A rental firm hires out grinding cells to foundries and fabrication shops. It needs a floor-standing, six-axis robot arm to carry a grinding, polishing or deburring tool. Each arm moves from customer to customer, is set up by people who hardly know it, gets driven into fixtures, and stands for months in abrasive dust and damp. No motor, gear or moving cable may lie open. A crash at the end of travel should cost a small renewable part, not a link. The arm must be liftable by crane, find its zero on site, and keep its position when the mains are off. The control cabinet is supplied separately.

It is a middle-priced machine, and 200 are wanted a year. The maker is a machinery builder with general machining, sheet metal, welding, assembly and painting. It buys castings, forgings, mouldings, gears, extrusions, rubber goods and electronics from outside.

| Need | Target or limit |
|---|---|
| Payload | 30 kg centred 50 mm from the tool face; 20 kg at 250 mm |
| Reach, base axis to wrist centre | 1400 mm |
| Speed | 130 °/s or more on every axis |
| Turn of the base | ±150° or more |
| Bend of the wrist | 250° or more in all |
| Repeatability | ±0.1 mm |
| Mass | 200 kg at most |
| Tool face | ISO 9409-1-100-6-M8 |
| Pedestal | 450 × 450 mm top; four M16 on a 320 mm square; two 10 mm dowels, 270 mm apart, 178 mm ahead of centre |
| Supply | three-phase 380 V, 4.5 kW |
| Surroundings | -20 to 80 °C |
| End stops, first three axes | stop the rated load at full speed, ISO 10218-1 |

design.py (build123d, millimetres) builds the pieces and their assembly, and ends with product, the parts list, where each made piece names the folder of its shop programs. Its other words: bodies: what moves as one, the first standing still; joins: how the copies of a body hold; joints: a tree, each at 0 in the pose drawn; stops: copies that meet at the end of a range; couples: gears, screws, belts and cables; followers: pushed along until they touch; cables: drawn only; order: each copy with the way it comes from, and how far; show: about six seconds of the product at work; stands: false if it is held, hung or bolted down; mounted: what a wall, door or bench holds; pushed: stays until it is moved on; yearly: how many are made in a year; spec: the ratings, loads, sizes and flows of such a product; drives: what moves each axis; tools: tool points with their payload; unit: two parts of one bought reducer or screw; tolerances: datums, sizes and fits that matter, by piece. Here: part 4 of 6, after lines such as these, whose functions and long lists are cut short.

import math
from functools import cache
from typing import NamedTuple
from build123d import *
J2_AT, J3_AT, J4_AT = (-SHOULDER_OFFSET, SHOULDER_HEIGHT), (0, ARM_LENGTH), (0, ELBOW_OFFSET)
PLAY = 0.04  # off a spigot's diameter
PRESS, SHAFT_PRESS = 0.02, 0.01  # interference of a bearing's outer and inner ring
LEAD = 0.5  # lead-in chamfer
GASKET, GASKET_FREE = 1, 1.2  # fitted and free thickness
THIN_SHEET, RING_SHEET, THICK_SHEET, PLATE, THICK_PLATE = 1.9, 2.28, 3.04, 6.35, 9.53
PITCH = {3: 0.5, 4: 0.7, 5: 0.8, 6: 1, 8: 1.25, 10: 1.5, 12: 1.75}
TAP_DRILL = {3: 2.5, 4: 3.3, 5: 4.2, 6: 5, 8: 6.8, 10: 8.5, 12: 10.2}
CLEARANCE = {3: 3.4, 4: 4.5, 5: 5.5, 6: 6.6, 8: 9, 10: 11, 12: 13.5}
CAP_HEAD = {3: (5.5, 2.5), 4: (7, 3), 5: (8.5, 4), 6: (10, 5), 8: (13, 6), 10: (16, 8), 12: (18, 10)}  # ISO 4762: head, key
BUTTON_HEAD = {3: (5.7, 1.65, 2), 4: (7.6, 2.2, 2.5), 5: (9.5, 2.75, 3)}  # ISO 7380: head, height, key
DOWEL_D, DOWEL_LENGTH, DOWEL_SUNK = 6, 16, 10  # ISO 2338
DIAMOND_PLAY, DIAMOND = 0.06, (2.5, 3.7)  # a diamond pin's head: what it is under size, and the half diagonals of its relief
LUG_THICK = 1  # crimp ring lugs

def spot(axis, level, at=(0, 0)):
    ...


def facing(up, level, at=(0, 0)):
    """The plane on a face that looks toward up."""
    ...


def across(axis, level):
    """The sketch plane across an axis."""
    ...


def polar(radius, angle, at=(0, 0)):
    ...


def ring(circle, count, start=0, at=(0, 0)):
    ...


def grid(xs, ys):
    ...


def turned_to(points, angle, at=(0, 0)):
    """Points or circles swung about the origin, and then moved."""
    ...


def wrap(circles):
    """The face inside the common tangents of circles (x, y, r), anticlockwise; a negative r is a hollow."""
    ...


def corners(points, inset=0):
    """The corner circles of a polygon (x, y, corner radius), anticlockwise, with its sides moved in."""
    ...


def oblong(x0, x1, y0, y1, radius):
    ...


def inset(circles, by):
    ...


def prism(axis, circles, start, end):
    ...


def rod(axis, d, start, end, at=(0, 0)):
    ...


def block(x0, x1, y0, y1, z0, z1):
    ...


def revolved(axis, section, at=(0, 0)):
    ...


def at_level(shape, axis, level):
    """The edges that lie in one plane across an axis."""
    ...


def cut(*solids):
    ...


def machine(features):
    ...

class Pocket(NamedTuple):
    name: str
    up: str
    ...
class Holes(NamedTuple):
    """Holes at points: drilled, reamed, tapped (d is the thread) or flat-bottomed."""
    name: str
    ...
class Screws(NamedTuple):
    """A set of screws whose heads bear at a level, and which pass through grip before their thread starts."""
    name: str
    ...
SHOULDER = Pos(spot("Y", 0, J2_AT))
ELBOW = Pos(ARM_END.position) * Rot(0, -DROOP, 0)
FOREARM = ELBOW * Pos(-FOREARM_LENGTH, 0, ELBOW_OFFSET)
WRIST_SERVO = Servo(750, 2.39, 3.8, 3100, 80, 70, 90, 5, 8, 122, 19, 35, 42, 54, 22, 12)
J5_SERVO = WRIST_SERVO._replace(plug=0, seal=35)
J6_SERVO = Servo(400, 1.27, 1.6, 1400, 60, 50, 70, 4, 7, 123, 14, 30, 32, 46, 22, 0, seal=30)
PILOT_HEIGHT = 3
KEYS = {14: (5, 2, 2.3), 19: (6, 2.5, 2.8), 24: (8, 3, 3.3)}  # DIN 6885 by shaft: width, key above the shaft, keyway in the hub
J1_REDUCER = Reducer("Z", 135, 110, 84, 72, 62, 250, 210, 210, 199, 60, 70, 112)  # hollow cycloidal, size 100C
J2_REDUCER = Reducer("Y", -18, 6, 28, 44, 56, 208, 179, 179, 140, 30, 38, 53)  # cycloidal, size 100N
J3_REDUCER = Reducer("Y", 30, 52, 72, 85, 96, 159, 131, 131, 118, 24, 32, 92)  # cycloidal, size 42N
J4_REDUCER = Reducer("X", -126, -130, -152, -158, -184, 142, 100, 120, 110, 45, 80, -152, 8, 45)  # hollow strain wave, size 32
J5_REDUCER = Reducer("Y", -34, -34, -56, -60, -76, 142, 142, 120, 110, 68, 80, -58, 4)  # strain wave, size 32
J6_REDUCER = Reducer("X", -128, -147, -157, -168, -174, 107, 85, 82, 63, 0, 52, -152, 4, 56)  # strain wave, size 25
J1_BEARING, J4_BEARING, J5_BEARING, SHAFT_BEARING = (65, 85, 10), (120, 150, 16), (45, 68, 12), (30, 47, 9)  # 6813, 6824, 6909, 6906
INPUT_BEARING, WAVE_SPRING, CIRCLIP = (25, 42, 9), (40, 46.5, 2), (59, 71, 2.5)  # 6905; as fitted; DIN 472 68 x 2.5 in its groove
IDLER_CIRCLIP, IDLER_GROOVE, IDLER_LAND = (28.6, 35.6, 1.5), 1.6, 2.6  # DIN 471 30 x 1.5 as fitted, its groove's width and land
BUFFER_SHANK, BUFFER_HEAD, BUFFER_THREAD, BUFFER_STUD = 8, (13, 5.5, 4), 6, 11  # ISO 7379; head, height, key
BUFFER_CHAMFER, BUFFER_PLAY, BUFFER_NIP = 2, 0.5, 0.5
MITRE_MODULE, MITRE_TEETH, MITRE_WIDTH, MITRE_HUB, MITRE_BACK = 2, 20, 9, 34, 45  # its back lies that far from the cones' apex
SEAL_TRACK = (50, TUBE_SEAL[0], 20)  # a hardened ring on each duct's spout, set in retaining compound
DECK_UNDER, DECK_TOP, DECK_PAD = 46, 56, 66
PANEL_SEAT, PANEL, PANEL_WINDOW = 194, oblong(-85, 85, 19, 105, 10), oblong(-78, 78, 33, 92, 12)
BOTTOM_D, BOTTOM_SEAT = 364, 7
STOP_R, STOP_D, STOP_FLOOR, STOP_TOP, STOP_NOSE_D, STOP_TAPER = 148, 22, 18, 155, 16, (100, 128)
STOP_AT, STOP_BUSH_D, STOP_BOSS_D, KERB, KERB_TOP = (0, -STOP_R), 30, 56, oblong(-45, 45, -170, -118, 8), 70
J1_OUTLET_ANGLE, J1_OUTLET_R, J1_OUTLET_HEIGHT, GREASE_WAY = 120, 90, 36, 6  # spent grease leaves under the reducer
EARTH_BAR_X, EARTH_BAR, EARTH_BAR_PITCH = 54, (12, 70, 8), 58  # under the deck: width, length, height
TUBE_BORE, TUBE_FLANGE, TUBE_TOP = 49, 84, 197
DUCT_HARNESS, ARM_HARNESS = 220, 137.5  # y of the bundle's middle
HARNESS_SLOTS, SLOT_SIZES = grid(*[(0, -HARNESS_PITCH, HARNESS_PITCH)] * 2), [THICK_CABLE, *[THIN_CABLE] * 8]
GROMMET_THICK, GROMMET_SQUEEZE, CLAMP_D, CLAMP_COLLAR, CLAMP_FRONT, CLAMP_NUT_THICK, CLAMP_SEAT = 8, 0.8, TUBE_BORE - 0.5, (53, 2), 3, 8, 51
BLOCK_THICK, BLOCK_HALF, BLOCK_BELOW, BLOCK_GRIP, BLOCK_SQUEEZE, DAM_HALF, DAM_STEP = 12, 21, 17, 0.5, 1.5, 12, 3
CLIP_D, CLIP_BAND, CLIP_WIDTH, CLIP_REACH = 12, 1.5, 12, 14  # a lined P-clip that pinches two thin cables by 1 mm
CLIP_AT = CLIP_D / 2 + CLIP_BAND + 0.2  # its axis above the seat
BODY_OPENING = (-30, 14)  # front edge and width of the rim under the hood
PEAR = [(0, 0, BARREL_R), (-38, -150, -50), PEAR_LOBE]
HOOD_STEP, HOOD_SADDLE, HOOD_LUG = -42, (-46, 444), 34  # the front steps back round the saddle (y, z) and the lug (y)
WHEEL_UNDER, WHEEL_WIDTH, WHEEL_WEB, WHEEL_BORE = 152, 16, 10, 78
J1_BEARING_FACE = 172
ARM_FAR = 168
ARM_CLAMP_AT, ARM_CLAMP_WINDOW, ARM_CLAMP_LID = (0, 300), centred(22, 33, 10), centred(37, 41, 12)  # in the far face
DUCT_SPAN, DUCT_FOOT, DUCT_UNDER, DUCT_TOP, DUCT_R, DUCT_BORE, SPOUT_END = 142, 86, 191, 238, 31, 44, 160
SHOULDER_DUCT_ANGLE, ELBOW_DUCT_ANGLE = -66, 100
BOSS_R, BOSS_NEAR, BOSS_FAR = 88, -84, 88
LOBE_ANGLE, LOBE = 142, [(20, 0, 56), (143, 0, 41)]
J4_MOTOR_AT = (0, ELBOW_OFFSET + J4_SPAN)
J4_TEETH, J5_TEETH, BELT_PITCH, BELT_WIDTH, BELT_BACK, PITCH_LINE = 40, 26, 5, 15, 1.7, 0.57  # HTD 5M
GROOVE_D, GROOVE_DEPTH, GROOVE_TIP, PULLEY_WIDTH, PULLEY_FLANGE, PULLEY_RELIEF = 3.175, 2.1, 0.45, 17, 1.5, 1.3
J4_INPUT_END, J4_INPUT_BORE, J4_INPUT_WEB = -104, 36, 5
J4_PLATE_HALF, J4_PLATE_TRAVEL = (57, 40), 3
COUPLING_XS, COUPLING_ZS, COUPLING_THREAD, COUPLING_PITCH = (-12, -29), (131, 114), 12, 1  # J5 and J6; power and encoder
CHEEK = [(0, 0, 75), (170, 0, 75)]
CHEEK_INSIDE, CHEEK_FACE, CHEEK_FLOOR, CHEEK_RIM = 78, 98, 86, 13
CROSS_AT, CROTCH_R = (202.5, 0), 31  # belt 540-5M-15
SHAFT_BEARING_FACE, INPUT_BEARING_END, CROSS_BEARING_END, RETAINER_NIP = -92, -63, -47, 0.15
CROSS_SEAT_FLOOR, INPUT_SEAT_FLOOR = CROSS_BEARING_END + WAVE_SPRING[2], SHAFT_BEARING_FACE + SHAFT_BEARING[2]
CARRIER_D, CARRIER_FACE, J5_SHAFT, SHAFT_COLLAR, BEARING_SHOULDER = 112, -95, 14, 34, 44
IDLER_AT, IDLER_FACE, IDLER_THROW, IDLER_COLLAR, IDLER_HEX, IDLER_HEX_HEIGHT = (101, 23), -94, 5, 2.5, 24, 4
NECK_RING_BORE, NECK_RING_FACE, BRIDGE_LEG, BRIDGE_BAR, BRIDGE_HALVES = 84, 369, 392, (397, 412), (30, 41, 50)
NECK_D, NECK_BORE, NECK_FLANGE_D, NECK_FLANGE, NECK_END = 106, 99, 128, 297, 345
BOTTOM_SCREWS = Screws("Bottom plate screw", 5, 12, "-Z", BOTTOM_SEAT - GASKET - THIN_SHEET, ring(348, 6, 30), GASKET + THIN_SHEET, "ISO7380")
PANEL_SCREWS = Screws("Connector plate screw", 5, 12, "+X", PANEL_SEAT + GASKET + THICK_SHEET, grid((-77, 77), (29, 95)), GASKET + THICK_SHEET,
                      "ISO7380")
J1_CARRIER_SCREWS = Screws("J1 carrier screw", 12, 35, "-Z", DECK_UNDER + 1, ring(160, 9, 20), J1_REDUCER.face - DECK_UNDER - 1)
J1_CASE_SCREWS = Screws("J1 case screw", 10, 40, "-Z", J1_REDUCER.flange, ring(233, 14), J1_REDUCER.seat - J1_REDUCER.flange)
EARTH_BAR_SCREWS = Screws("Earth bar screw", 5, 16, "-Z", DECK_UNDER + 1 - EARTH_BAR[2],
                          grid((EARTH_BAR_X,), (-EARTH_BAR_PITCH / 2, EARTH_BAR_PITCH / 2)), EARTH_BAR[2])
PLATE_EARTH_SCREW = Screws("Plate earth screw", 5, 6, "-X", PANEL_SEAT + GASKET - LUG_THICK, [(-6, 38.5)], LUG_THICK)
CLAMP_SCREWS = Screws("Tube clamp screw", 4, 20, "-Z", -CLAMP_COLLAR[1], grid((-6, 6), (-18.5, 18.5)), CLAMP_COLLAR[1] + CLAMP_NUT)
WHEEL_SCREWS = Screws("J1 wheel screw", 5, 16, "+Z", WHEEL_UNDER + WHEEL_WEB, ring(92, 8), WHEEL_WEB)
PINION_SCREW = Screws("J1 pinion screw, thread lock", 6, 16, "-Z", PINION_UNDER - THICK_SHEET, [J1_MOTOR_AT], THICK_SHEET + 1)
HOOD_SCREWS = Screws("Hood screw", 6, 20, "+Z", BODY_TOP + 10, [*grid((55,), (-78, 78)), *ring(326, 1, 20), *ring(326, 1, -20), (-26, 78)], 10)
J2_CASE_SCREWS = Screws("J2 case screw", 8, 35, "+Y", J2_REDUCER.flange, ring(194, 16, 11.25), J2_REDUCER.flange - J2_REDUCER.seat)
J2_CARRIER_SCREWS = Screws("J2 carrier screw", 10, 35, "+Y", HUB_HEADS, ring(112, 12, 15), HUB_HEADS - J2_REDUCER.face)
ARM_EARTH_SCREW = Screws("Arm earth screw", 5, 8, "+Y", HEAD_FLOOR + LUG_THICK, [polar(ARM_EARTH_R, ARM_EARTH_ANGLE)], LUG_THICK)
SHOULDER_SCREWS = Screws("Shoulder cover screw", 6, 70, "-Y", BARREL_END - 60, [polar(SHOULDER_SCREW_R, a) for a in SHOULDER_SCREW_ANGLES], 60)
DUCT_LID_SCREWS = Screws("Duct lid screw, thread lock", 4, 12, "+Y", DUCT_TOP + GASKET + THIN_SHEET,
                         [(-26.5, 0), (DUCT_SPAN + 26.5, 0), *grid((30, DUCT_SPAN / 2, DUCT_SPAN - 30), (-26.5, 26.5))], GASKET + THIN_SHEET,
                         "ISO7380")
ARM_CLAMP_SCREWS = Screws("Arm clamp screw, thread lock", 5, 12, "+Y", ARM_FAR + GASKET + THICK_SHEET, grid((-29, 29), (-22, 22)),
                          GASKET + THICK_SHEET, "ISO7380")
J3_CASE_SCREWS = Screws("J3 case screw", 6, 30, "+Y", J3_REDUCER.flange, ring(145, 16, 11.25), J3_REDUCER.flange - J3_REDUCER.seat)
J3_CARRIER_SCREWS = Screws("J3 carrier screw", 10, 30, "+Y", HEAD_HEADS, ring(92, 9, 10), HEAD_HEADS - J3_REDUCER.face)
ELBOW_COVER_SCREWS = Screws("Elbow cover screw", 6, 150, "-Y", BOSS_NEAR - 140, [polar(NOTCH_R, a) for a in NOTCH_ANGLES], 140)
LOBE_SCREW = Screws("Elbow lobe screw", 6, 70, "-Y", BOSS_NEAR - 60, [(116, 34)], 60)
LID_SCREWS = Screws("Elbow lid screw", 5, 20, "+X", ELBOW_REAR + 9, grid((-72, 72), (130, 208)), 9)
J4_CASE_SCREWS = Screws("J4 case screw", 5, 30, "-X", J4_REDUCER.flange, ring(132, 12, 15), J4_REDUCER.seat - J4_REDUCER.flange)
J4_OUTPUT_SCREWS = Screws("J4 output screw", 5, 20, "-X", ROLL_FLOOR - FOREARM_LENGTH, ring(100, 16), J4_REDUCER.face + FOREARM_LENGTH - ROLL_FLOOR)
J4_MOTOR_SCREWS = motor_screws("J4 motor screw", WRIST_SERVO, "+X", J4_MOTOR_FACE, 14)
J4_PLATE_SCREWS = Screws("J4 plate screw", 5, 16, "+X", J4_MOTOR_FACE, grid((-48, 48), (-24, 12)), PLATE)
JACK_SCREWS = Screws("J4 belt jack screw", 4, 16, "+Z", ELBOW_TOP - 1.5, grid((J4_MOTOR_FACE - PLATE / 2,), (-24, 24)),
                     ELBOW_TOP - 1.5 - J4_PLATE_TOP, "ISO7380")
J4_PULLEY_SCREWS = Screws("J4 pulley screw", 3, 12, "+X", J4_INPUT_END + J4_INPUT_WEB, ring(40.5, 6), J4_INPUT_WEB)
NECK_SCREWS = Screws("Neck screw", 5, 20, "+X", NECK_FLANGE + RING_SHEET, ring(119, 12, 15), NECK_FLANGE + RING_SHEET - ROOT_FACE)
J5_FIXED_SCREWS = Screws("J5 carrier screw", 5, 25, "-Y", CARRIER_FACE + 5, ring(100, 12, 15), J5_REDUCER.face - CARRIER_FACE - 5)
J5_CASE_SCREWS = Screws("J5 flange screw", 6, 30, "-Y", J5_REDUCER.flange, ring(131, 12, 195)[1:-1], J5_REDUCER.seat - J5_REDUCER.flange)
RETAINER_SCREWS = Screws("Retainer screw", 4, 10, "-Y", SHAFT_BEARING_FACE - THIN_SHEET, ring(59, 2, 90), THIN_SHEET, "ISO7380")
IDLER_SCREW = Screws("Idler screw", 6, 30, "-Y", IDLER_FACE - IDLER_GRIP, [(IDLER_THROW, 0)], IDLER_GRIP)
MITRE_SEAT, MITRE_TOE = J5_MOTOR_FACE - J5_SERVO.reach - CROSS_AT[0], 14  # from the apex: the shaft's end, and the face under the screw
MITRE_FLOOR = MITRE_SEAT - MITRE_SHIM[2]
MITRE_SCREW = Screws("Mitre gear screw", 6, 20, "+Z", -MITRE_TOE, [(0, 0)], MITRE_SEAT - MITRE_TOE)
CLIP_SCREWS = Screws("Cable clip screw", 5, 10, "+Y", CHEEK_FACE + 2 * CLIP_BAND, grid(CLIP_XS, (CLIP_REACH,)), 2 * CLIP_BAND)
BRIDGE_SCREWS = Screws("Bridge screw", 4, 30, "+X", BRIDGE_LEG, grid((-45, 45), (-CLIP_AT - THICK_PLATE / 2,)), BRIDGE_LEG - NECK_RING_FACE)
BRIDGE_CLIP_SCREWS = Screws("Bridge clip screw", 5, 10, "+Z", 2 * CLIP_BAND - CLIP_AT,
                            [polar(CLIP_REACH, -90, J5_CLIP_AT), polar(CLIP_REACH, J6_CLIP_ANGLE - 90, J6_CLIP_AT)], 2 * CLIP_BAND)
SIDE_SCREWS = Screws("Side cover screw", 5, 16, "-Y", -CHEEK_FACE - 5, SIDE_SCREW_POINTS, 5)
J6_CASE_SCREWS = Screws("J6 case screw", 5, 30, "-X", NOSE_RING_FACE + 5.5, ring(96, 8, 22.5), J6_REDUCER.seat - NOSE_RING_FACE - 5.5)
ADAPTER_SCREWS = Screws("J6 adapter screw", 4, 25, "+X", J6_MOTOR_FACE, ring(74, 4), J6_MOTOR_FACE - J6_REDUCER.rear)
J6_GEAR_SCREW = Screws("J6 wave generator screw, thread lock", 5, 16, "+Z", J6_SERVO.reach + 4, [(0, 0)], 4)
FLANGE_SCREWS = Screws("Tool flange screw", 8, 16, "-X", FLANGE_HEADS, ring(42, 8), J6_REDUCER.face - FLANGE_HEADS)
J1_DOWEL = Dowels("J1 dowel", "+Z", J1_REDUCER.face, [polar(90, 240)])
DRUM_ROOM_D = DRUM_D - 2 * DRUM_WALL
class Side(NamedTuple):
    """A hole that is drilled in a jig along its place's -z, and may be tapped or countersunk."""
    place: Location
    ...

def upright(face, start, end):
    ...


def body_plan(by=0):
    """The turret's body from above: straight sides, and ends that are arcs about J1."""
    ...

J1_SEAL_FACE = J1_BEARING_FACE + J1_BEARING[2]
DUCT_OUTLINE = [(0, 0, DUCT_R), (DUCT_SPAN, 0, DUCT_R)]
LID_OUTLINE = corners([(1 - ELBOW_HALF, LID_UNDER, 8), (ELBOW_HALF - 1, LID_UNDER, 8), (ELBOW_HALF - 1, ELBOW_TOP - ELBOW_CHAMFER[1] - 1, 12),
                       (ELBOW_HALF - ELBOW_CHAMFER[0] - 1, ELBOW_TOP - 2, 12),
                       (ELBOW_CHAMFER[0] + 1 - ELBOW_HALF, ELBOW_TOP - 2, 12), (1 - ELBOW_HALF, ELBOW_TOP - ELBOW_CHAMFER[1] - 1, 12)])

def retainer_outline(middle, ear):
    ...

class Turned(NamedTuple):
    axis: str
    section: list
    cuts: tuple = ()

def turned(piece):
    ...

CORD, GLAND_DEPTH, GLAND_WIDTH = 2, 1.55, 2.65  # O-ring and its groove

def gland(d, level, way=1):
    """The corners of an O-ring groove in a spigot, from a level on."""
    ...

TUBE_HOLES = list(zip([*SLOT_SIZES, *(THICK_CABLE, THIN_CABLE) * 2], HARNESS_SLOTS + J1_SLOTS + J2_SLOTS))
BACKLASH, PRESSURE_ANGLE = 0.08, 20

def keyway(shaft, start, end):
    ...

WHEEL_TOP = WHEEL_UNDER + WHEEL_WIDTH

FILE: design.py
class Pulley(NamedTuple):
    """Teeth from z = 0 up, then a relief for the cutter, a flange and a hub."""
    teeth: int
    bore: float
    hub: float
    hub_length: float
    keyed: bool
    set_screws: tuple = ()
    web: float = 0  # at z = 0, screwed to the end of a hollow shaft

    def outside(self):
        return self.teeth * BELT_PITCH / math.pi - 2 * PITCH_LINE

    def blank(self):
        back, flange = PULLEY_WIDTH + PULLEY_FLANGE, round(self.outside()) + 4
        end, crest, relief = back + self.hub_length, PULLEY_WIDTH - PULLEY_RELIEF, math.floor(self.outside() - 2 * GROOVE_DEPTH)
        hole = J4_INPUT_BORE - 1
        mouth = [(self.bore, self.web), (hole, self.web), (hole, 0, 0.3)] if self.web else [(self.bore, 0, 0.3)]
        holes = [Holes("Web screws", "-Z", 0, J4_PULLEY_SCREWS.points, CLEARANCE[J4_PULLEY_SCREWS.m], self.web + 0.5)] * bool(self.web)
        return Turned("Z", [*mouth, (self.outside(), 0), (self.outside(), crest), (relief, crest), (relief, PULLEY_WIDTH),
                            (flange, PULLEY_WIDTH, LEAD), (flange, back), (self.hub, back), (self.hub, end, 0.3), (self.bore, end, 0.3)], holes)

    def groove_floor(self):
        """Radius to the centre of the grooves' round floor."""
        return self.outside() / 2 - GROOVE_DEPTH + GROOVE_D / 2

    def tip(self):
        """The centre of the round between the groove on +x and the rim."""
        rim, floor, reach = self.outside() / 2 - GROOVE_TIP, self.groove_floor(), GROOVE_D / 2 + GROOVE_TIP
        x = (rim ** 2 - reach ** 2 + floor ** 2) / (2 * floor)
        return x, math.sqrt(rim ** 2 - x ** 2)

    def groove(self):
        """The outline of the groove on +x."""
        floor, tip = Vector(self.groove_floor(), 0), Vector(self.tip())
        side, out = (floor - tip).normalized(), tip.normalized()
        flank = [tip + way.normalized() * GROOVE_TIP for way in (side, side + out, out)]
        other, beyond = [Vector(p.X, -p.Y) for p in flank], Vector(3, 0)
        mouth = [flank[-1], flank[-1] + beyond, other[-1] + beyond, other[-1]]
        return Face(Wire([Edge.make_three_point_arc(*arc) for arc in (flank, other, (other[0], floor - Vector(GROOVE_D / 2, 0), flank[0]))]
                         + [Edge.make_line(*ends) for ends in zip(mouth, mouth[1:])]))

    def screw_places(self):
        return [Rot(0, 0, a) * facing("+X", self.hub / 2, (0, PULLEY_WIDTH + PULLEY_FLANGE + self.hub_length / 2)).location for a in self.set_screws]


J4_MOTOR_PULLEY = Pulley(J4_TEETH, WRIST_SERVO.shaft, 36, 9, True, (90, 180))
J4_INPUT_PULLEY = Pulley(J4_TEETH, J4_REDUCER.bore, 56, 6, False, web=J4_INPUT_WEB)
J5_PULLEY = Pulley(J5_TEETH, J5_SHAFT, SHAFT_COLLAR, 3.5, True)
SET_SCREW = 4


def pulley(kind):
    with BuildPart() as part:
        add(turned(kind.blank()))
        with BuildSketch() as grooves:
            with PolarLocations(0, kind.teeth):
                add(kind.groove())
        extrude(grooves.sketch, PULLEY_WIDTH - PULLEY_RELIEF, dir=(0, 0, 1), mode=Mode.SUBTRACT)
        if kind.keyed:
            cut(keyway(kind.bore, -1, 40))
        for place in kind.screw_places():
            cut(place * rod("Z", SET_SCREW, 1, (kind.bore - kind.hub) / 2 - 1))
    return part.part


def make_j4_motor_pulley():
    return pulley(J4_MOTOR_PULLEY)


def make_j4_input_pulley():
    return pulley(J4_INPUT_PULLEY)


def make_j5_pulley():
    return pulley(J5_PULLEY)


J5_PULLEY_FACE = SHAFT_BEARING_FACE - J5_PULLEY.hub_length - PULLEY_FLANGE - PULLEY_WIDTH
SHAFT_END, WAVE_SEAT, WAVE_FLOOR = J5_PULLEY_FACE + 0.5, INPUT_BEARING_END + 1, J5_REDUCER.seat - 12
PULLEY_SCREW = Screws("Pulley screw, thread lock", 5, 10, "-Y", J5_PULLEY_FACE - THIN_SHEET, [(0, 0)], THIN_SHEET + 0.5, "ISO7380")
# One long screw draws the pulley against the input shaft's near bearing, and the wave generator against its far shoulder
WAVE_SCREW = Screws("J5 wave generator screw", 5, 75, "-Y", PULLEY_SCREW.level, [(0, 0)], WAVE_FLOOR - PULLEY_SCREW.level)


class Key(NamedTuple):
    """A parallel key on top of a shaft along Y."""
    shaft: float
    length: float
    y: float

    def floor(self):
        width, above, _ = KEYS[self.shaft]
        return self.shaft / 2 + above - width

    def way(self):
        width = KEYS[self.shaft][0]
        return Pocket("Keyway", "+Z", self.shaft / 2, self.floor(), [[(0, self.y + k * (self.length - width) / 2, width / 2) for k in (-1, 1)]])

    def place(self):
        return Pos(0, self.y, self.floor())

PULLEY_KEY, WAVE_KEY, MITRE_KEY = Key(J5_SHAFT, 12, SHAFT_END + 10), Key(J5_SHAFT, 12, WAVE_SEAT + 8), Key(J5_SERVO.shaft, 18, -MITRE_SEAT - 13)


def keyed_shaft(bearing, bearing_end, key, end, *holes):
    """Pulley seat, two journals with a collar between them, and the seat of the wave generator or mitre gear. The pulley's hub clamps the near inner ring."""
    pulley_seat, seat, start = J5_SHAFT - 0.02, key.shaft - 0.02, SHAFT_BEARING_FACE + 0.3
    (first, near), (second, far) = (SHAFT_BEARING[0] + SHAFT_PRESS, INPUT_SEAT_FLOOR), (bearing[0] + SHAFT_PRESS, bearing_end - bearing[2])
    collar = [(SHAFT_COLLAR, far)] if bearing == SHAFT_BEARING else [(SHAFT_COLLAR, far - 2), (bearing[0] + 4, far - 2), (bearing[0] + 4, far)]
    return Turned("Y", [(0, SHAFT_END), (pulley_seat, SHAFT_END, LEAD), (pulley_seat, start), (first, start, LEAD), (first, near),
                        (SHAFT_COLLAR, near), *collar, (second, far), (second, bearing_end + 1, LEAD),
                        (seat, bearing_end + 1), (seat, end, LEAD), (0, end)], (*holes, PULLEY_KEY.way(), key.way()))


INPUT_SHAFT = keyed_shaft(INPUT_BEARING, INPUT_BEARING_END, WAVE_KEY, WAVE_FLOOR - 0.5,
                          *(Holes("Screw hole", up, end, [(0, 0)], CLEARANCE[WAVE_SCREW.m], 35)
                            for up, end in (("-Y", SHAFT_END), ("+Y", WAVE_FLOOR - 0.5))))
CROSS_SHAFT = keyed_shaft(SHAFT_BEARING, CROSS_BEARING_END, MITRE_KEY, -MITRE_SEAT, PULLEY_SCREW.tapped(), MITRE_SCREW._replace(up="+Y").tapped())

IDLER_SHOULDER = IDLER_FACE - IDLER_COLLAR
IDLER_JOURNAL, IDLER_BEARING_END = SHAFT_BEARING[0] + SHAFT_PRESS, IDLER_SHOULDER - 2 * SHAFT_BEARING[2]
IDLER_GROOVE_END = IDLER_BEARING_END - IDLER_GROOVE
IDLER_NOSE = IDLER_GROOVE_END - IDLER_LAND
IDLER_END = IDLER_NOSE - IDLER_HEX_HEIGHT
IDLER_STUD = Turned("Y", [(0, IDLER_END), (IDLER_HEX + 3, IDLER_END, LEAD), (IDLER_HEX + 3, IDLER_NOSE), (IDLER_JOURNAL, IDLER_NOSE, LEAD),
                          (IDLER_JOURNAL, IDLER_GROOVE_END), (IDLER_CIRCLIP[0], IDLER_GROOVE_END),
                          (IDLER_CIRCLIP[0], IDLER_BEARING_END), (IDLER_JOURNAL, IDLER_BEARING_END),
                          (IDLER_JOURNAL, IDLER_SHOULDER), (SHAFT_COLLAR, IDLER_SHOULDER), (SHAFT_COLLAR, IDLER_FACE, 0.3),
                          (0, IDLER_FACE)],
                    (IDLER_SCREW.sunk(IDLER_SCREW.level - IDLER_END), IDLER_SCREW.clear(),
                     Pocket("Hexagon", "-Y", IDLER_END, IDLER_NOSE,
                            [turned_to(oblong(IDLER_HEX / 2, IDLER_HEX / 2 + 8, -11, 11, 3.5), angle) for angle in range(30, 360, 60)])))


def make_idler_stud():
    """An eccentric: turned on its screw by the hexagon on its outer end, it tensions the J5 belt. A circlip keeps its bearings on."""
    return turned(IDLER_STUD)


def make_input_shaft():
    return turned(INPUT_SHAFT)


def make_cross_shaft():
    return turned(CROSS_SHAFT)


# ------------------------------------------------------------------ flat pieces: outline, holes, thickness
def flat(outline, thickness, holes=(), windows=()):
    with BuildPart() as part:
        with BuildSketch():
            add(wrap(outline) if isinstance(outline, list) else outline)
            for window in windows:
                add(wrap(window), mode=Mode.SUBTRACT)
            for d, points in holes:
                with Locations(*points):
                    Circle(d / 2, mode=Mode.SUBTRACT)
        extrude(amount=thickness)
    return part.part


def clear_of(screws):
    return CLEARANCE[screws.m], screws.points


def make_bottom_plate():
    return flat([(0, 0, BOTTOM_D / 2 - 1)], THIN_SHEET, [clear_of(BOTTOM_SCREWS)])


class Connector(NamedTuple):
    at: tuple
    hole: float
    flange: float
    pitch: float
    screw: int
    nose: float
    pins: list  # (diameter, points)

    def holes(self):
        return grid(*[(-self.pitch / 2, self.pitch / 2)] * 2)

    def screws(self, name):
        return Screws(name, self.screw, 8, "+X", PLATE_FACE + GASKET + CONNECTOR_THICK, turned_to(self.holes(), 0, self.at), GASKET + CONNECTOR_THICK)


PLATE_FACE, CONNECTOR_THICK = PANEL_SCREWS.level, 3
POWER = Connector((48, 62), 52, 57.2, 44.45, 4, 50.8,
                  [(1.6, ring(37, 16) + ring(27, 12)), (2.4, ring(15, 6) + [(0, 0)])])  # MIL-DTL-5015 32-7
SIGNAL = Connector((-4, 62), 31, 36.5, 29.4, 3, 31.8, [(1, ring(20, 17) + ring(13, 10) + ring(6, 5))])  # MIL-DTL-38999 III 19-32
POWER_SCREWS, SIGNAL_SCREWS = POWER.screws("Connector screw"), SIGNAL.screws("Signal connector screw")
BOARD_AT, BOARD_SIZE, BOARD_THICK, STANDOFF, STANDOFF_D = (-52, 62), (40, 54), 1.6, 25, 4.2
BOARD_HOLES = grid((-15.5, 15.5), (-22.5, 22.5))
BOARD_PLUG, BOARD_CELL, CELL_HOLDER_HOLES = (14, 0), (-1, 0), grid((0,), (-8.475, 8.475))  # holder BX0123
STANDOFF_POINTS, BOARD_BACK = turned_to(BOARD_HOLES, 0, BOARD_AT), PLATE_FACE - STANDOFF - BOARD_THICK
BOARD_SCREWS = Screws("Board screw", 3, 8, "-X", BOARD_BACK, STANDOFF_POINTS, BOARD_THICK)
# The cell is changed through this window with the power on; there is room for a finger on each side of it
DOOR_WINDOW, DOOR = oblong(-25, 25, -19, 19, 17), corners([(-29, -19, 14), (0, -36, 12), (29, -19, 14), (29, 19, 14), (0, 36, 12), (-29, 19, 14)])
DOOR_SCREWS = Screws("Door screw", 3, 6, "+X", PLATE_FACE + GASKET + THIN_SHEET, grid((0,), (-26, 26)), GASKET + THIN_SHEET, "ISO7380")
PLATE_THREADS = [(screws.m, screws.points) for screws in (POWER_SCREWS, SIGNAL_SCREWS, DOOR_SCREWS.moved(at=BOARD_AT), PLATE_EARTH_SCREW)]


def make_connector_plate():
    """Its threads and the seat of its earth lug are left bare."""
    return flat(inset(PANEL, 1), THICK_SHEET, [clear_of(PANEL_SCREWS), *((c.hole, [c.at]) for c in (POWER, SIGNAL)), *PLATE_THREADS,
                                               (STANDOFF_D, STANDOFF_POINTS)], [turned_to(DOOR_WINDOW, 0, BOARD_AT)])


def make_battery_door():
    return flat(DOOR, THIN_SHEET, [clear_of(DOOR_SCREWS)])


CONTACT_SLEEVE = (POWER.hole - 1.08, 54, 23)  # bore, outside, length


def make_contact_sleeve():
    """Pressed on the power connector's shell, it holds the silicone that covers the contacts; the silicone isn't drawn."""
    bore, outside, length = CONTACT_SLEEVE
    return turned(Turned("Z", [(bore, 0, LEAD), (outside, 0), (outside, length), (bore, length)]))


def make_duct_lid():
    return flat(inset(DUCT_OUTLINE, -0.5), THIN_SHEET, [clear_of(DUCT_LID_SCREWS)])


def make_clamp_lid():
    return flat(ARM_CLAMP_LID, THICK_SHEET, [clear_of(ARM_CLAMP_SCREWS)])


BRIDGE_THREADS = BRIDGE_CLIP_SCREWS.tapped(THICK_PLATE)._replace(level=THICK_PLATE)
BRIDGE_HOLES = [Side(facing("+X", BRIDGE_LEG, (y, THICK_PLATE / 2)).location, CLEARANCE[BRIDGE_SCREWS.m], BRIDGE_SCREWS.grip + 0.5)
                for y, _ in BRIDGE_SCREWS.points]


def make_clip_bridge():
    """Its two legs straddle the J5 encoder."""
    (inner, bar, outer), (front, rear) = BRIDGE_HALVES, BRIDGE_BAR
    half = [(rear, bar), (BRIDGE_LEG, bar), (BRIDGE_LEG, outer), (NECK_RING_FACE, outer), (NECK_RING_FACE, inner), (front, inner)]
    with BuildPart() as part:
        with BuildSketch() as outline:
            Polygon(*half, *[(x, -y) for x, y in half[::-1]], align=None)
            fillet([corner for corner in outline.vertices() if corner.X in BRIDGE_BAR], 4)
        extrude(amount=THICK_PLATE)
        machine([BRIDGE_THREADS, *BRIDGE_HOLES])
    return part.part


JACK_HOLES = [Side(facing("+Y", J4_PLATE_HALF[1], (y, PLATE / 2)).location, TAP_DRILL[JACK_SCREWS.m], 10, JACK_SCREWS.m, 8.5, PITCH[JACK_SCREWS.m])
              for _, y in JACK_SCREWS.points]


def make_motor_plate():
    """Two screws through the elbow's roof draw it up, and tension the J4 belt."""
    slots = [[(y, z + way * J4_PLATE_TRAVEL, CLEARANCE[5] / 2) for way in (-1, 1)] for y, z in J4_PLATE_SCREWS.points]
    half, high = J4_PLATE_HALF
    outline = corners([(-half, -high, 4), (half, -high, 4), (half, high - 14, 8), (half - 14, high, 8), (14 - half, high, 8), (-half, high - 14, 8)])
    with BuildPart() as part:
        add(flat(outline, PLATE, [(WRIST_SERVO.pilot + 0.4, [(0, 0)]), (J4_MOTOR_SCREWS.m, J4_MOTOR_SCREWS.points)], slots))
        machine(JACK_HOLES)
    return part.part


def make_retainer():
    return flat(retainer_outline(26, 6), THIN_SHEET, [clear_of(RETAINER_SCREWS), (BEARING_SHOULDER - 2, [(0, 0)])])


def make_pulley_washer():
    return flat([(0, 0, round(J5_PULLEY.outside()) / 2 + 2)], THIN_SHEET, [clear_of(PULLEY_SCREW)])


def make_pinion_washer():
    return flat([(0, 0, 14)], THICK_SHEET, [(CLEARANCE[PINION_SCREW.m], [(0, 0)])])


def make_dark_ring():
    """Half of the black washer ring under the neck's screws."""
    with BuildSketch() as half:
        Circle(NECK_FLANGE_D / 2)
        Circle(NECK_D / 2 + 0.6, mode=Mode.SUBTRACT)
        with Locations((0, 0.3)):
            Rectangle(NECK_FLANGE_D + 10, NECK_FLANGE_D, align=(Align.CENTER, Align.MIN), mode=Mode.INTERSECT)
    return flat(half.sketch, RING_SHEET, [(CLEARANCE[5], NECK_SCREWS.points[:6])])


def gasket(outside, inside, screws, lug=5.5):
    """A band of rubber sheet, with an eye round each screw."""
    with BuildSketch() as band:
        add(outside)
        add(inside, mode=Mode.SUBTRACT)
        with Locations(*screws.points):
            Circle(lug)
    return flat(band.sketch, GASKET_FREE, [clear_of(screws)])


def make_bottom_gasket():
    return gasket(wrap([(0, 0, BOTTOM_D / 2 - 1.5)]), wrap([(0, 0, DRUM_ROOM_D / 2 + 1)]), BOTTOM_SCREWS)


def make_panel_gasket():
    return gasket(wrap(inset(PANEL, 1.5)), wrap(inset(PANEL_WINDOW, -1)), PANEL_SCREWS, 5)


def make_door_gasket():
    return gasket(wrap(inset(DOOR, 0.3)), wrap(DOOR_WINDOW), DOOR_SCREWS)


def flange_gasket(connector):
    half = connector.flange / 2
    return flat(oblong(-half, half, -half, half, 2), GASKET_FREE, [(connector.hole, [(0, 0)]), (CLEARANCE[connector.screw], connector.holes())])


def make_connector_gasket():
    return flange_gasket(POWER)


def make_signal_gasket():
    return flange_gasket(SIGNAL)


def make_hood_gasket():
    behind = lambda x: wrap(oblong(x, 300, -200, 200, 2))
    return gasket(body_plan(0.8) & behind(HOOD_STEP + 1), body_plan(6) & behind(BODY_OPENING[0] - 2), HOOD_SCREWS, 6.5)


def make_shoulder_gasket():
    return gasket(wrap(inset(PEAR, 3.2)), wrap(inset(PEAR, 8.2)), SHOULDER_SCREWS, 6.5)


def make_elbow_gasket():
    shape = lambda by: wrap([(0, 0, BOSS_R - 2 - by)]) + wrap(inset(LOBE, 0.8 + by))
    return gasket(shape(0), shape(5), ELBOW_COVER_SCREWS._replace(points=ELBOW_COVER_SCREWS.points + LOBE_SCREW.points), 6.5)


def make_lid_gasket():
    return gasket(wrap(inset(LID_OUTLINE, 1)), wrap(inset(LID_OUTLINE, 5.5)), LID_SCREWS, 6)


def make_duct_gasket():
    return gasket(wrap(inset(DUCT_OUTLINE, 0.5)), wrap(inset(DUCT_OUTLINE, 8)), DUCT_LID_SCREWS, 5)


def make_side_gasket():
    return gasket(wrap(inset(CHEEK, 0.8)), wrap(inset(CHEEK, CHEEK_RIM + 0.5)), SIDE_SCREWS)


def make_clamp_gasket():
    return gasket(wrap(inset(ARM_CLAMP_LID, 0.5)), wrap(inset(ARM_CLAMP_WINDOW, -0.5)), ARM_CLAMP_SCREWS, 5)


def slits(slots, edge):
    """A cut from the edge down each row of holes, through which the cables are laid in."""
    return [[(x, min(y for u, y in slots if u == x), 0.2), (x, edge + 1, 0.2)] for x in sorted({x for x, _ in slots})]


def cable_block(level, lid, squeeze):
    """A slit block with holes under size, drawn free, into its groove's floor and by the squeeze into its lid: closed, it is 8% lower."""
    half, top, slots = BLOCK_HALF + 0.3, lid + squeeze, [(x, level + y) for x, y in HARNESS_SLOTS]
    return flat(oblong(-half, half, level - BLOCK_BELOW - BLOCK_SQUEEZE, top, 2), BLOCK_THICK,
                [(d - BLOCK_GRIP, [slot]) for d, slot in zip(SLOT_SIZES, slots)], slits(slots, top))


def make_cable_grommet():
    return cable_block(DUCT_HARNESS, DUCT_TOP + GASKET, BLOCK_SQUEEZE)


def make_arm_grommet():
    return cable_block(ARM_HARNESS, ARM_FAR + GASKET, BLOCK_SQUEEZE + 1)


def make_tube_grommet():
    return flat([(0, 0, TUBE_BORE / 2 + 0.3)], GROMMET_THICK, [*((d, [at]) for d, at in TUBE_HOLES), (CLAMP_SCREWS.m + 2, CLAMP_SCREWS.points)])


def make_battery_board():
    return flat(oblong(*(way * size / 2 for size in BOARD_SIZE for way in (-1, 1)), 2), BOARD_THICK,
                [(3.2, BOARD_HOLES + turned_to(CELL_HOLDER_HOLES, 0, BOARD_CELL))])


# ------------------------------------------------------------------ bought parts
RUN = 0.1  # running gap inside bought units


@cache
def make_screw(standard, m, length):
    shank = [(0, -length), (m, -length, min(0.12 * m, 0.6)), (m, 0)]
    with BuildPart() as screw:
        if standard == "ISO4762":
            (head, key), height = CAP_HEAD[m], m
            add(revolved("Z", [*shank, (head, 0), (head, height, 0.1 * m), (0, height)]))
        else:
            head, height, key = BUTTON_HEAD[m]
            add(revolved("Z", [*shank, (head, 0), (head, 0.15 * height), (0.91 * head, 0.4 * height), (0.41 * head, height), (0, height)]))
        with BuildSketch(Plane.XY.offset(height)):
            RegularPolygon(key / 2, 6, major_radius=False)
        extrude(amount=-0.55 * height, mode=Mode.SUBTRACT)
    return screw.part


@cache
def make_grub(m, length):
    """A set screw or a threaded plug."""
    with BuildPart() as screw:
        add(revolved("Z", [(0, -length), (m, -length, min(0.12 * m, 0.6)), (m, 0), (0, 0)]))
        with BuildSketch():
            RegularPolygon(m / 4, 6, major_radius=False)
        extrude(amount=-0.39 * length, mode=Mode.SUBTRACT)
    return screw.part


def make_washer(washer):
    bore, outside, thickness = washer
    return turned(Turned("Z", [(bore, 0), (outside, 0), (outside, thickness), (bore, thickness)]))


def make_key(key):
    width = KEYS[key.shaft][0]
    with BuildPart() as part:
        with BuildSketch():
            SlotOverall(key.length, width, rotation=90)
        extrude(amount=width)
    return part.part


def make_dowel(d, length):
    return turned(Turned("Z", [(0, 0), (d, 0, LEAD), (d, length, LEAD), (0, length)]))


def make_diamond_pin():
    """Its head stands on two lands 1 mm wide: it locates across x, and lets its hole lie 0.17 mm off along x."""
    shank, head = DOWEL_D + SHAFT_PRESS, DOWEL_D - DIAMOND_PLAY
    with BuildPart() as part:
        add(revolved("Z", [(0, 0), (shank, 0, LEAD), (shank, DOWEL_SUNK), (head, DOWEL_SUNK), (head, DOWEL_LENGTH, LEAD), (0, DOWEL_LENGTH)]))
        with BuildSketch(across("Z", DOWEL_SUNK)):
            Circle(DOWEL_D)
            Polygon((DIAMOND[0], 0), (0, DIAMOND[1]), (-DIAMOND[0], 0), (0, -DIAMOND[1]), align=None, mode=Mode.SUBTRACT)
        extrude(amount=DOWEL_LENGTH, mode=Mode.SUBTRACT)
    return part.part


def make_buffer(buffer):
    with BuildPart() as part:
        with BuildSketch():
            Rectangle(buffer.width, buffer.depth)
        extrude(amount=buffer.length)
        chamfer(at_level(part.part, "Z", buffer.length), BUFFER_CHAMFER)
        with Locations(*[(0, y, buffer.length) for y in buffer.holes]):
            CounterBoreHole((BUFFER_SHANK + BUFFER_PLAY) / 2, (BUFFER_HEAD[0] + BUFFER_PLAY) / 2, buffer.length - buffer.shoulder - BUFFER_NIP)
    return part.part


def make_buffer_screw(buffer):
    """Its shoulder seats on z = 0."""
    head, height, key = BUFFER_HEAD
    top = buffer.shoulder + height
    with BuildPart() as screw:
        add(revolved("Z", [(0, -BUFFER_STUD), (BUFFER_THREAD, -BUFFER_STUD, LEAD), (BUFFER_THREAD, 0), (BUFFER_SHANK, 0),
                           (BUFFER_SHANK, buffer.shoulder), (head, buffer.shoulder), (head, top, LEAD), (0, top)]))
        with BuildSketch(Plane.XY.offset(top)):
            RegularPolygon(key / 2, 6, major_radius=False)
        extrude(amount=-0.6 * height, mode=Mode.SUBTRACT)
    return screw.part


def make_stop_bush():
    bore, outside, length = STOP_D - 0.5, STOP_BUSH_D + 0.5, KERB_TOP - STOP_FLOOR
    return turned(Turned("Z", [(bore, 0), (outside, 0, LEAD), (outside, length), (bore, length, LEAD)]))


def raceway(bearing, gap):
    """The track in which the balls hold one ring on the other; they are drawn as a band"""
    bore, outside, width = bearing
    shoulder, floor = bore + 0.32 * (outside - bore) + gap, bore + 0.22 * (outside - bore) + gap
    return [(shoulder, 0.3 * width + gap), (floor, 0.4 * width + gap), (floor, 0.6 * width - gap), (shoulder, 0.7 * width - gap)]


def make_inner_ring(bearing):
    (bore, _, width), track = bearing, raceway(bearing, 0)
    shoulder = track[0][0]
    return turned(Turned("Z", [(bore, 0, 0.3), (shoulder, 0), *track, (shoulder, width), (bore, width, 0.3)]))


def make_outer_ring(bearing):
    """With its balls and shields."""
    (bore, outside, width), balls = bearing, raceway(bearing, RUN)
    gap, shoulder = balls[0][0], bore + 0.7 * (outside - bore)
    return turned(Turned("Z", [(gap, 0.3), (shoulder, 0.3), (shoulder, 0), (outside, 0, 0.3), (outside, width, 0.3), (shoulder, width),
                               (shoulder, width - 0.3), (gap, width - 0.3), *balls[::-1]]))


def make_wave_spring():
    """Three waves of 0.5 strip, drawn 0.1 into each of its seats."""
    bore, outside, height = WAVE_SPRING
    wave = lambda d: Edge.make_spline([Vector(*polar(d / 2, a), (height - 0.3) * math.sin(math.radians(1.5 * a)) ** 2 - 0.1)
                                       for a in range(0, 360, 15)], periodic=True)
    with BuildPart() as spring:
        add(Solid.extrude(Face.make_surface_from_curves(wave(bore), wave(outside)), (0, 0, 0.5)))
    return spring.part


def make_circlip(circlip, gap):
    """Its taper and eyes aren't drawn"""
    with BuildPart() as clip:
        add(make_washer(circlip))
        cut(block(0, circlip[1], -gap / 2, gap / 2, 0, circlip[2]))
    return clip.part


def make_seal(seal):
    shaft, outside, width = seal
    return turned(Turned("Z", [(outside - 3, 0), (outside, 0), (outside, width), (shaft + 3, width), (shaft - 0.4, 0.35 * width),
                               (shaft + 1.5, 0.15 * width),
                               (shaft + 4, 0.35 * width), (shaft + 5, width - 1.5), (outside - 3, width - 1.5)]))


def make_seal_track():
    bore, outside, width = SEAL_TRACK
    return turned(Turned("Z", [(bore, 0), (outside, 0), (outside, width, 1), (bore, width)]))


def o_ring_bore(seat):
    return seat - 3


def make_o_ring(seat):
    with BuildPart() as cord:
        Torus((o_ring_bore(seat) + CORD) / 2, CORD / 2)
    return cord.part


def belt(circles):
    """The back of a toothed belt, without its teeth"""
    with BuildPart() as band:
        with BuildSketch():
            add(wrap(inset(circles, -BELT_BACK)))
            add(wrap(circles), mode=Mode.SUBTRACT)
        extrude(amount=BELT_WIDTH)
    return band.part


def make_j4_belt():
    return belt([(*at, J4_MOTOR_PULLEY.outside() / 2) for at in (J4_AT, J4_MOTOR_AT)])


def make_j5_belt():
    radius = J5_PULLEY.outside() / 2
    return belt([(0, 0, radius), (*CROSS_AT, radius), (*IDLER_AT, -SHAFT_BEARING[1] / 2 - BELT_BACK)])


# A servo stands on its flange at z = 0, with its shaft up, and its key and sockets toward +x.
SOCKET_HEIGHT, SOCKET_THREAD, ENCODER_PLUG, PLUG_BEND, PLUG_TAIL = 9, 8, 12, 13, 30
LEAD_GLAND_D, LEAD_GLAND_LENGTH, LEAD_GLANDS = 10, 6, grid((-7,), (-5.5, 5.5))
SHAFT_THREAD = {14: 5, 19: 6, 24: 8}


def servo_levels(servo):
    """Where the stator, the brake and the encoder end."""
    cap = servo.cap_length - servo.length
    return cap + round(0.18 * servo.length), cap, -servo.length


def servo_body(servo, start, end):
    with BuildSketch() as section:
        RegularPolygon(servo.side / 2, 8, major_radius=False, rotation=22.5)
    return upright(section.sketch, start, end)


def make_stator(servo):
    end, journal = servo_levels(servo)[0], servo.shaft + 6 + RUN
    with BuildPart() as part:
        with BuildSketch():
            Rectangle(servo.side, servo.side)
            Circle(servo.circle / 2 + servo.screw + 2, mode=Mode.INTERSECT)
            with Locations(*ring(servo.circle, 4, 45)):
                Circle(CLEARANCE[servo.screw] / 2, mode=Mode.SUBTRACT)
        extrude(amount=-servo.flange)
        add(servo_body(servo, end, -servo.flange))
        add(revolved("Z", [(0, 0), (servo.pilot - PLAY, 0), (servo.pilot - PLAY, PILOT_HEIGHT, 0.3), (0, PILOT_HEIGHT)]))
        cut(rod("Z", journal, end, PILOT_HEIGHT), rod("Z", servo.rotor + 1, end + 8, -servo.flange - 6))
        if servo.seal:
            cut(rod("Z", servo.seal, PILOT_HEIGHT - servo.oil_seal()[2], PILOT_HEIGHT))
    return part.part


def make_rotor(servo):
    stator, cap, _ = servo_levels(servo)
    shaft, journal, front, rear = servo.shaft - 0.02, servo.shaft + 6, -servo.flange - 6 - RUN, stator + 8 + RUN
    width, above, _ = KEYS[servo.shaft]
    with BuildPart() as part:
        add(revolved("Z", [(0, cap - 8), (9, cap - 8), (9, cap + 1), (journal, cap + 1), (journal, rear), (servo.rotor, rear), (servo.rotor, front),
                           (journal, front),
                           (journal, 2 * PILOT_HEIGHT), (shaft, 2 * PILOT_HEIGHT), (shaft, servo.reach, LEAD), (0, servo.reach)]))
        add(prism("X", [(0, z, width / 2 - 0.01) for z in (10 + width / 2, servo.reach - 3 - width / 2)], 0, servo.shaft / 2 + above))
        machine([shaft_end(servo)])
    return part.part


def shaft_end(servo):
    m = SHAFT_THREAD[servo.shaft]
    return Holes("Shaft end", "+Z", servo.reach, [(0, 0)], m, 3 * m, "tap")


def make_brake(servo):
    stator, cap, _ = servo_levels(servo)
    with BuildPart() as part:
        add(servo_body(servo, cap, stator))
        cut(rod("Z", servo.shaft + 6 + 2 * RUN, cap, stator))
    return part.part


def sockets(servo):
    """Size and place of the mouth of the power socket or gland, and of the encoder's."""
    _, cap, end = servo_levels(servo)
    if not servo.plug:
        return [(LEAD_GLAND_D, facing("-Z", end - LEAD_GLAND_LENGTH, at).location) for at in LEAD_GLANDS]
    return [(thread, Plane((servo.cap / 2 + SOCKET_HEIGHT, way * (servo.plug / 2 + 3), (cap + end) / 2), (0, 0, 1), (1, 0, 0)).location)
            for thread, way in ((servo.plug, 1), (ENCODER_PLUG, -1))]


def make_encoder(servo):
    _, cap, end = servo_levels(servo)
    with BuildPart() as part:
        add(revolved("Z", [(0, end), (servo.cap, end, 2), (servo.cap, cap), (10, cap), (10, cap - 9), (0, cap - 9)]))
        add([place * rod("Z", d, -2 * SOCKET_HEIGHT, 0) for d, place in sockets(servo)])
    return part.part


def plug_nut(thread):
    return [(0, 0), (thread, 0), (thread, -SOCKET_THREAD), (thread + 3, -SOCKET_THREAD, LEAD), (thread + 3, 4, LEAD)]


def make_angle_plug(thread):
    top = PLUG_BEND + thread / 2 + 1
    with BuildPart() as plug:
        add(revolved("Z", [*plug_nut(thread), (thread, 4), (thread, top, 2), (0, top)]))
        add(revolved("X", [(0, 0), (thread - 3, 0), (thread - 3, PLUG_TAIL - 8), (0.4 * thread + 3, PLUG_TAIL), (0, PLUG_TAIL)], (0, PLUG_BEND)))
    return plug.part


def race(unit, gap):
    """The main bearing between a reducer's case and its output, from the front back."""
    d, wide = unit.output + gap, unit.output + 6 + gap
    return [(d, unit.ahead(unit.flange, gap / 2 - 2)), (wide, unit.ahead(unit.flange, gap / 2 - 2)),
            (wide, unit.ahead(unit.rear, unit.wall + 3 - gap / 2)), (d, unit.ahead(unit.rear, unit.wall + 3 - gap / 2))]


def gland_level(unit):
    return unit.ahead(unit.seat, -8)


def reducer_case(unit, *holes):
    pilot, inside, back = unit.pilot - PLAY, unit.output + RUN, unit.ahead(unit.rear, unit.wall)
    hole = unit.hole and unit.hole + RUN / 2
    rear = [(inside, back), (hole, back), (hole, unit.rear)] if unit.wall else [(inside, unit.rear)]
    groove = gland(pilot, gland_level(unit), unit.ahead(0, 1)) if abs(unit.seat - unit.rear) > 10 else []
    spigot = [(pilot, unit.rear, LEAD), *groove, (pilot, unit.seat)] if unit.seat != unit.rear else []
    return Turned(unit.axis, [*rear, *spigot, (unit.outside - PLAY, unit.seat, LEAD), (unit.outside - PLAY, unit.flange), (unit.body, unit.flange),
                              (unit.body, unit.front, LEAD),
                              (inside, unit.front), *race(unit, RUN)], tuple(holes))

def reducer_output(unit, screws, *holes):
    back, d = unit.ahead(unit.rear, unit.wall + RUN), unit.output - PLAY
    cup, floor, bore = unit.cup + 2 * RUN, unit.ahead(unit.cup_floor, RUN), unit.bore and unit.bore + RUN / 2
    mouth = (bore, unit.face, LEAD) if bore else (0, unit.face)
    return Turned(unit.axis, [(cup, back), (cup, floor), (bore, floor), mouth, (d, unit.face, LEAD), *race(unit, -PLAY), (d, back)],
                  (screws.tapped(), *holes))


def through_flange(unit, screws):
    return screws._replace(level=unit.flange, grip=abs(unit.flange - unit.seat)).clear()


CASES = {"J1": reducer_case(J1_REDUCER, J1_CASE_SCREWS.clear()), "J2": reducer_case(J2_REDUCER, J2_CASE_SCREWS.clear()),
         "J3": reducer_case(J3_REDUCER, J3_CASE_SCREWS.clear()),
         "J4": reducer_case(J4_REDUCER, J4_CASE_SCREWS.clear()), "J5": reducer_case(J5_REDUCER, J5_CASE_SCREWS.clear()),
         "J6": reducer_case(J6_REDUCER, through_flange(J6_REDUCER, J6_CASE_SCREWS), ADAPTER_SCREWS.tapped())}
J1_GREASE_WAY = Holes("Grease way", "-Z", J1_REDUCER.face, [polar(J1_OUTLET_R, J1_OUTLET_ANGLE)], GREASE_WAY, J1_REDUCER.rear - J1_REDUCER.face)
OUTPUTS = {"J1": reducer_output(J1_REDUCER, J1_CARRIER_SCREWS, J1_DOWEL.mate(), J1_GREASE_WAY), "J2": reducer_output(J2_REDUCER, J2_CARRIER_SCREWS),
           "J3": reducer_output(J3_REDUCER, J3_CARRIER_SCREWS),
           "J4": reducer_output(J4_REDUCER, J4_OUTPUT_SCREWS), "J5": reducer_output(J5_REDUCER, J5_FIXED_SCREWS),
           "J6": reducer_output(J6_REDUCER, FLANGE_SCREWS)}


def make_reducer_case(joint):
    return turned(CASES[joint])


def make_reducer_output(joint):
    return turned(OUTPUTS[joint])


CENTRE_GEAR = Turned("Z", [(J1_REDUCER.bore, J1_REDUCER.cup_floor), (J1_REDUCER.cup, J1_REDUCER.cup_floor, LEAD), (J1_REDUCER.cup, WHEEL_UNDER - 11),
                           (105, WHEEL_UNDER - 11), (105, WHEEL_UNDER),
                           (WHEEL_BORE - PLAY, WHEEL_UNDER), (WHEEL_BORE - PLAY, WHEEL_TOP, LEAD), (J1_BEARING[0] + 5, WHEEL_TOP),
                           (J1_BEARING[0] + 5, J1_BEARING_FACE), (J1_BEARING[0] + SHAFT_PRESS, J1_BEARING_FACE),
                           (J1_BEARING[0] + SHAFT_PRESS, J1_SEAL_FACE, LEAD), (J1_REDUCER.bore, J1_SEAL_FACE)], (WHEEL_SCREWS.tapped(),))


def make_centre_gear():
    return turned(CENTRE_GEAR)


def keyed_sleeve(servo, screw, outside):
    """A reducer's input on the motor's shaft, drawn home by a screw in the shaft's end."""
    start, hole = 2 * PILOT_HEIGHT + 1, CLEARANCE[screw.m]
    with BuildPart() as part:
        add(revolved("Z", [(servo.shaft, start, 0.3), (outside[0][0], start, LEAD), *outside, (hole, screw.level), (hole, servo.reach),
                           (servo.shaft, servo.reach)]))
        cut(keyway(servo.shaft, start - 1, servo.reach - 1))
    return part.part


def make_input_gear(servo, unit, screw):
    neck, gear = servo.reach + 4, screw.level - 12
    return keyed_sleeve(servo, screw, [(unit.cup, neck, 2), (servo.shaft - 4, neck), (servo.shaft - 4, gear), (servo.shaft, gear),
                                       (servo.shaft, screw.level, LEAD)])


def make_j6_wave_generator():
    cam, end = J6_GEAR_SCREW.level - 12, J6_GEAR_SCREW.level
    return keyed_sleeve(J6_SERVO, J6_GEAR_SCREW, [(24, cam), (J6_REDUCER.cup, cam), (J6_REDUCER.cup, end, LEAD)])


def make_j4_wave_generator():
    shaft, back, front = J4_REDUCER.bore - 0.02, J4_REDUCER.rear - J4_REDUCER.wall - RUN, J4_REDUCER.face + 4
    return turned(Turned("X", [(J4_INPUT_BORE, J4_INPUT_END), (shaft, J4_INPUT_END, LEAD), (shaft, back), (J4_REDUCER.cup, back),
                               (J4_REDUCER.cup, J4_REDUCER.cup_floor),
                               (shaft, J4_REDUCER.cup_floor), (shaft, front), (J4_INPUT_BORE, front)], (J4_PULLEY_SCREWS.tapped(),)))


def shaft_keyway(start, end):
    """Along Y, on top of the J5 shafts."""
    width, _, depth = KEYS[J5_SHAFT]
    return block(-width / 2, width / 2, start, end, 0, J5_SHAFT / 2 + depth)


WAVE_THREAD = WAVE_SCREW.tapped()._replace(depth=8)


def make_j5_wave_generator():
    floor, back = J5_REDUCER.cup_floor, J5_REDUCER.rear - J5_REDUCER.wall - RUN
    with BuildPart() as part:
        add(revolved("Y", [(J5_SHAFT, WAVE_SEAT, 0.3), (26, WAVE_SEAT), (26, floor), (J5_REDUCER.cup, floor), (J5_REDUCER.cup, floor + 14),
                           (26, floor + 14), (26, back), (0, back), (0, WAVE_FLOOR), (J5_SHAFT, WAVE_FLOOR)]))
        cut(shaft_keyway(WAVE_SEAT - 1, WAVE_FLOOR))
        machine([WAVE_THREAD])
    return part.part


def make_mitre_gear():
    """Its cones meet at the origin, and its back is toward -z."""
    pitch = MITRE_MODULE * MITRE_TEETH / 2
    cone, dedendum, angle = pitch * math.sqrt(2), 1.25 * MITRE_MODULE, math.radians(PRESSURE_ANGLE)
    involute = lambda r: math.tan(a := math.acos(min(cone * math.cos(angle) / r, 1))) - a
    half = lambda r: (math.pi * MITRE_MODULE / 2 - BACKLASH) / (2 * cone) + involute(cone) - involute(r)
    heel = Plane((pitch, 0, -pitch), x_dir=(1, 0, 1), z_dir=(-1, 0, 1))
    flanks = [[heel.from_local_coords((r * math.cos(half(r)) - cone, way * r * math.sin(half(r))))
               for r in (cone - dedendum - 0.4, cone - 0.1 * MITRE_MODULE, cone + MITRE_MODULE)] for way in (-1, 1)]
    outline = lambda k: Wire([*(Edge.make_three_point_arc(*(p * k for p in flank)) for flank in flanks),
                              *(Edge.make_line(flanks[0][end] * k, flanks[1][end] * k) for end in (0, -1))])
    root = heel.from_local_coords((-dedendum, 0)) * 1.02
    with BuildPart() as gear:
        add(revolved("Z", [(CLEARANCE[MITRE_SCREW.m], -MITRE_TOE), (2 * MITRE_TOE * root.X / -root.Z, -MITRE_TOE), (2 * root.X, root.Z),
                           (MITRE_HUB, root.Z - 2), (MITRE_HUB, -MITRE_BACK, LEAD), (J5_SERVO.shaft, -MITRE_BACK, 0.3),
                           (J5_SERVO.shaft, -MITRE_FLOOR), (CLEARANCE[MITRE_SCREW.m], -MITRE_FLOOR)]))
        tooth = Solid.make_loft([outline(1), outline(1 - MITRE_WIDTH / cone)], ruled=True)
        add([Rot(0, 0, 360 * (k + 0.25) / MITRE_TEETH) * tooth for k in range(MITRE_TEETH)])
        cut(keyway(J5_SERVO.shaft, -MITRE_BACK - 1, -MITRE_FLOOR - 1))
    return gear.part


CONNECTOR_BACK, CONNECTOR_FRONT = -12, 20


def make_connector(connector):
    inside = connector.nose - 7
    with BuildPart() as part:
        with BuildSketch():
            RectangleRounded(connector.flange, connector.flange, 3)
            with Locations(*connector.holes()):
                Circle(CLEARANCE[connector.screw] / 2, mode=Mode.SUBTRACT)
        extrude(amount=CONNECTOR_THICK)
        add(revolved("Z", [(0, CONNECTOR_BACK), (connector.hole - 1, CONNECTOR_BACK, 1), (connector.hole - 1, 1), (connector.nose, 1),
                           (connector.nose, CONNECTOR_FRONT, 1), (inside, CONNECTOR_FRONT), (inside, 6), (0, 6)]))
        add([rod("Z", d, 5, CONNECTOR_FRONT - 3, p) for d, points in connector.pins for p in points])
        add(block(-1.5, 1.5, inside / 2 - 1.5, inside / 2 + 0.5, 5, CONNECTOR_FRONT - 1))
    return part.part


EARTH_TERMINALS = [(y, EARTH_BAR_SCREWS.level + 3.5) for y in range(-20, 21, 5)]


def make_earth_bar():
    """Nine screw terminals; their screws aren't drawn"""
    (width, length, _), under = EARTH_BAR, EARTH_BAR_SCREWS.level
    with BuildPart() as bar:
        add(prism("Z", oblong(EARTH_BAR_X - width / 2, EARTH_BAR_X + width / 2, -length / 2, length / 2, 2), under, DECK_UNDER + 1))
        machine([EARTH_BAR_SCREWS.clear(), Holes("Terminals", "+X", EARTH_BAR_X + width / 2, EARTH_TERMINALS, 4, 8, "flat")])
    return bar.part


def make_standoff():
    return turned(Turned("Z", [(BOARD_SCREWS.m, 0), (STANDOFF_D, 0), (STANDOFF_D, STANDOFF), (BOARD_SCREWS.m, STANDOFF)]))


COUPLING_D, COUPLING_LENGTH = 12, 36


def make_coupling():
    """A latched in-line plug and socket, mated; drawn as one piece"""
    half = COUPLING_LENGTH / 2
    return turned(Turned("Z", [(0, 0), (COUPLING_D - 3, 0), (COUPLING_D - 1.5, half), (COUPLING_D, half), (COUPLING_D, half + 8),
                               (COUPLING_D - 3, COUPLING_LENGTH), (0, COUPLING_LENGTH)]))


def make_panel_coupling():
    """A socket that screws into a plate up to its collar, with its latched plug; drawn as one piece"""
    half, d = COUPLING_LENGTH / 2, COUPLING_THREAD
    return turned(Turned("Z", [(0, 0), (d - 3, 0), (d - 1.5, half - 3), (d + 3, half - 3, LEAD), (d + 3, half), (d, half), (d, half + 6, LEAD),
                               (d - 2, half + 6), (d - 3, COUPLING_LENGTH), (0, COUPLING_LENGTH)]))


LUG_LENGTH, LUG_BARREL = 22, 3.5


def make_earth_lug():
    with BuildPart() as lug:
        with BuildSketch():
            add(wrap([(0, 0, 5), (LUG_LENGTH - 4, 0, 2)]))
            Circle(CLEARANCE[ARM_EARTH_SCREW.m] / 2, mode=Mode.SUBTRACT)
        extrude(amount=LUG_THICK)
        add(rod("X", 6, LUG_LENGTH - 9, LUG_LENGTH, (0, LUG_BARREL)))
    return lug.part


def make_cable_clip():
    """A P-clip round a line parallel to X, with its tab on z = 0 and its screw on the Z axis."""
    with BuildPart() as clip:
        add(rod("X", CLIP_D + 2 * CLIP_BAND, -CLIP_WIDTH / 2, CLIP_WIDTH / 2, (CLIP_REACH, CLIP_AT)))
        add(block(-CLIP_WIDTH / 2, CLIP_WIDTH / 2, -6, CLIP_REACH, 0, 2 * CLIP_BAND))
        cut(rod("X", CLIP_D, -CLIP_WIDTH, CLIP_WIDTH, (CLIP_REACH, CLIP_AT)), rod("Z", CLEARANCE[CLIP_SCREWS.m], -1, 2 * CLIP_BAND))
    return clip.part


# ------------------------------------------------------------------ where the drives stand
SHOULDER_DUCT, ELBOW_DUCT = SHOULDER * Rot(0, -SHOULDER_DUCT_ANGLE, 0), ELBOW * Rot(0, -ELBOW_DUCT_ANGLE, 0)
ELBOW_COVER, ROLL, ROLL_MOTOR = ELBOW * Rot(0, -LOBE_ANGLE, 0), ELBOW * Pos(spot("X", 0, J4_AT)), ELBOW * Pos(spot("X", 0, J4_MOTOR_AT))
CROSS, IDLER, FAR_SIDE = FOREARM * Pos(spot("Y", 0, CROSS_AT)), FOREARM * Pos(spot("Y", 0, IDLER_AT)), FOREARM * Rot(180, 0, 0)


def on(up, level, at=(0, 0), turn=0):
    """The place of what stands on a face."""
    return facing(up, level, at).location * Rot(0, 0, turn)


def toward(place, other):
    """The place, turned about its z until its x points at another."""
    at = (place.inverse() * other).position
    return place * Rot(0, 0, math.degrees(math.atan2(at.Y, at.X)))
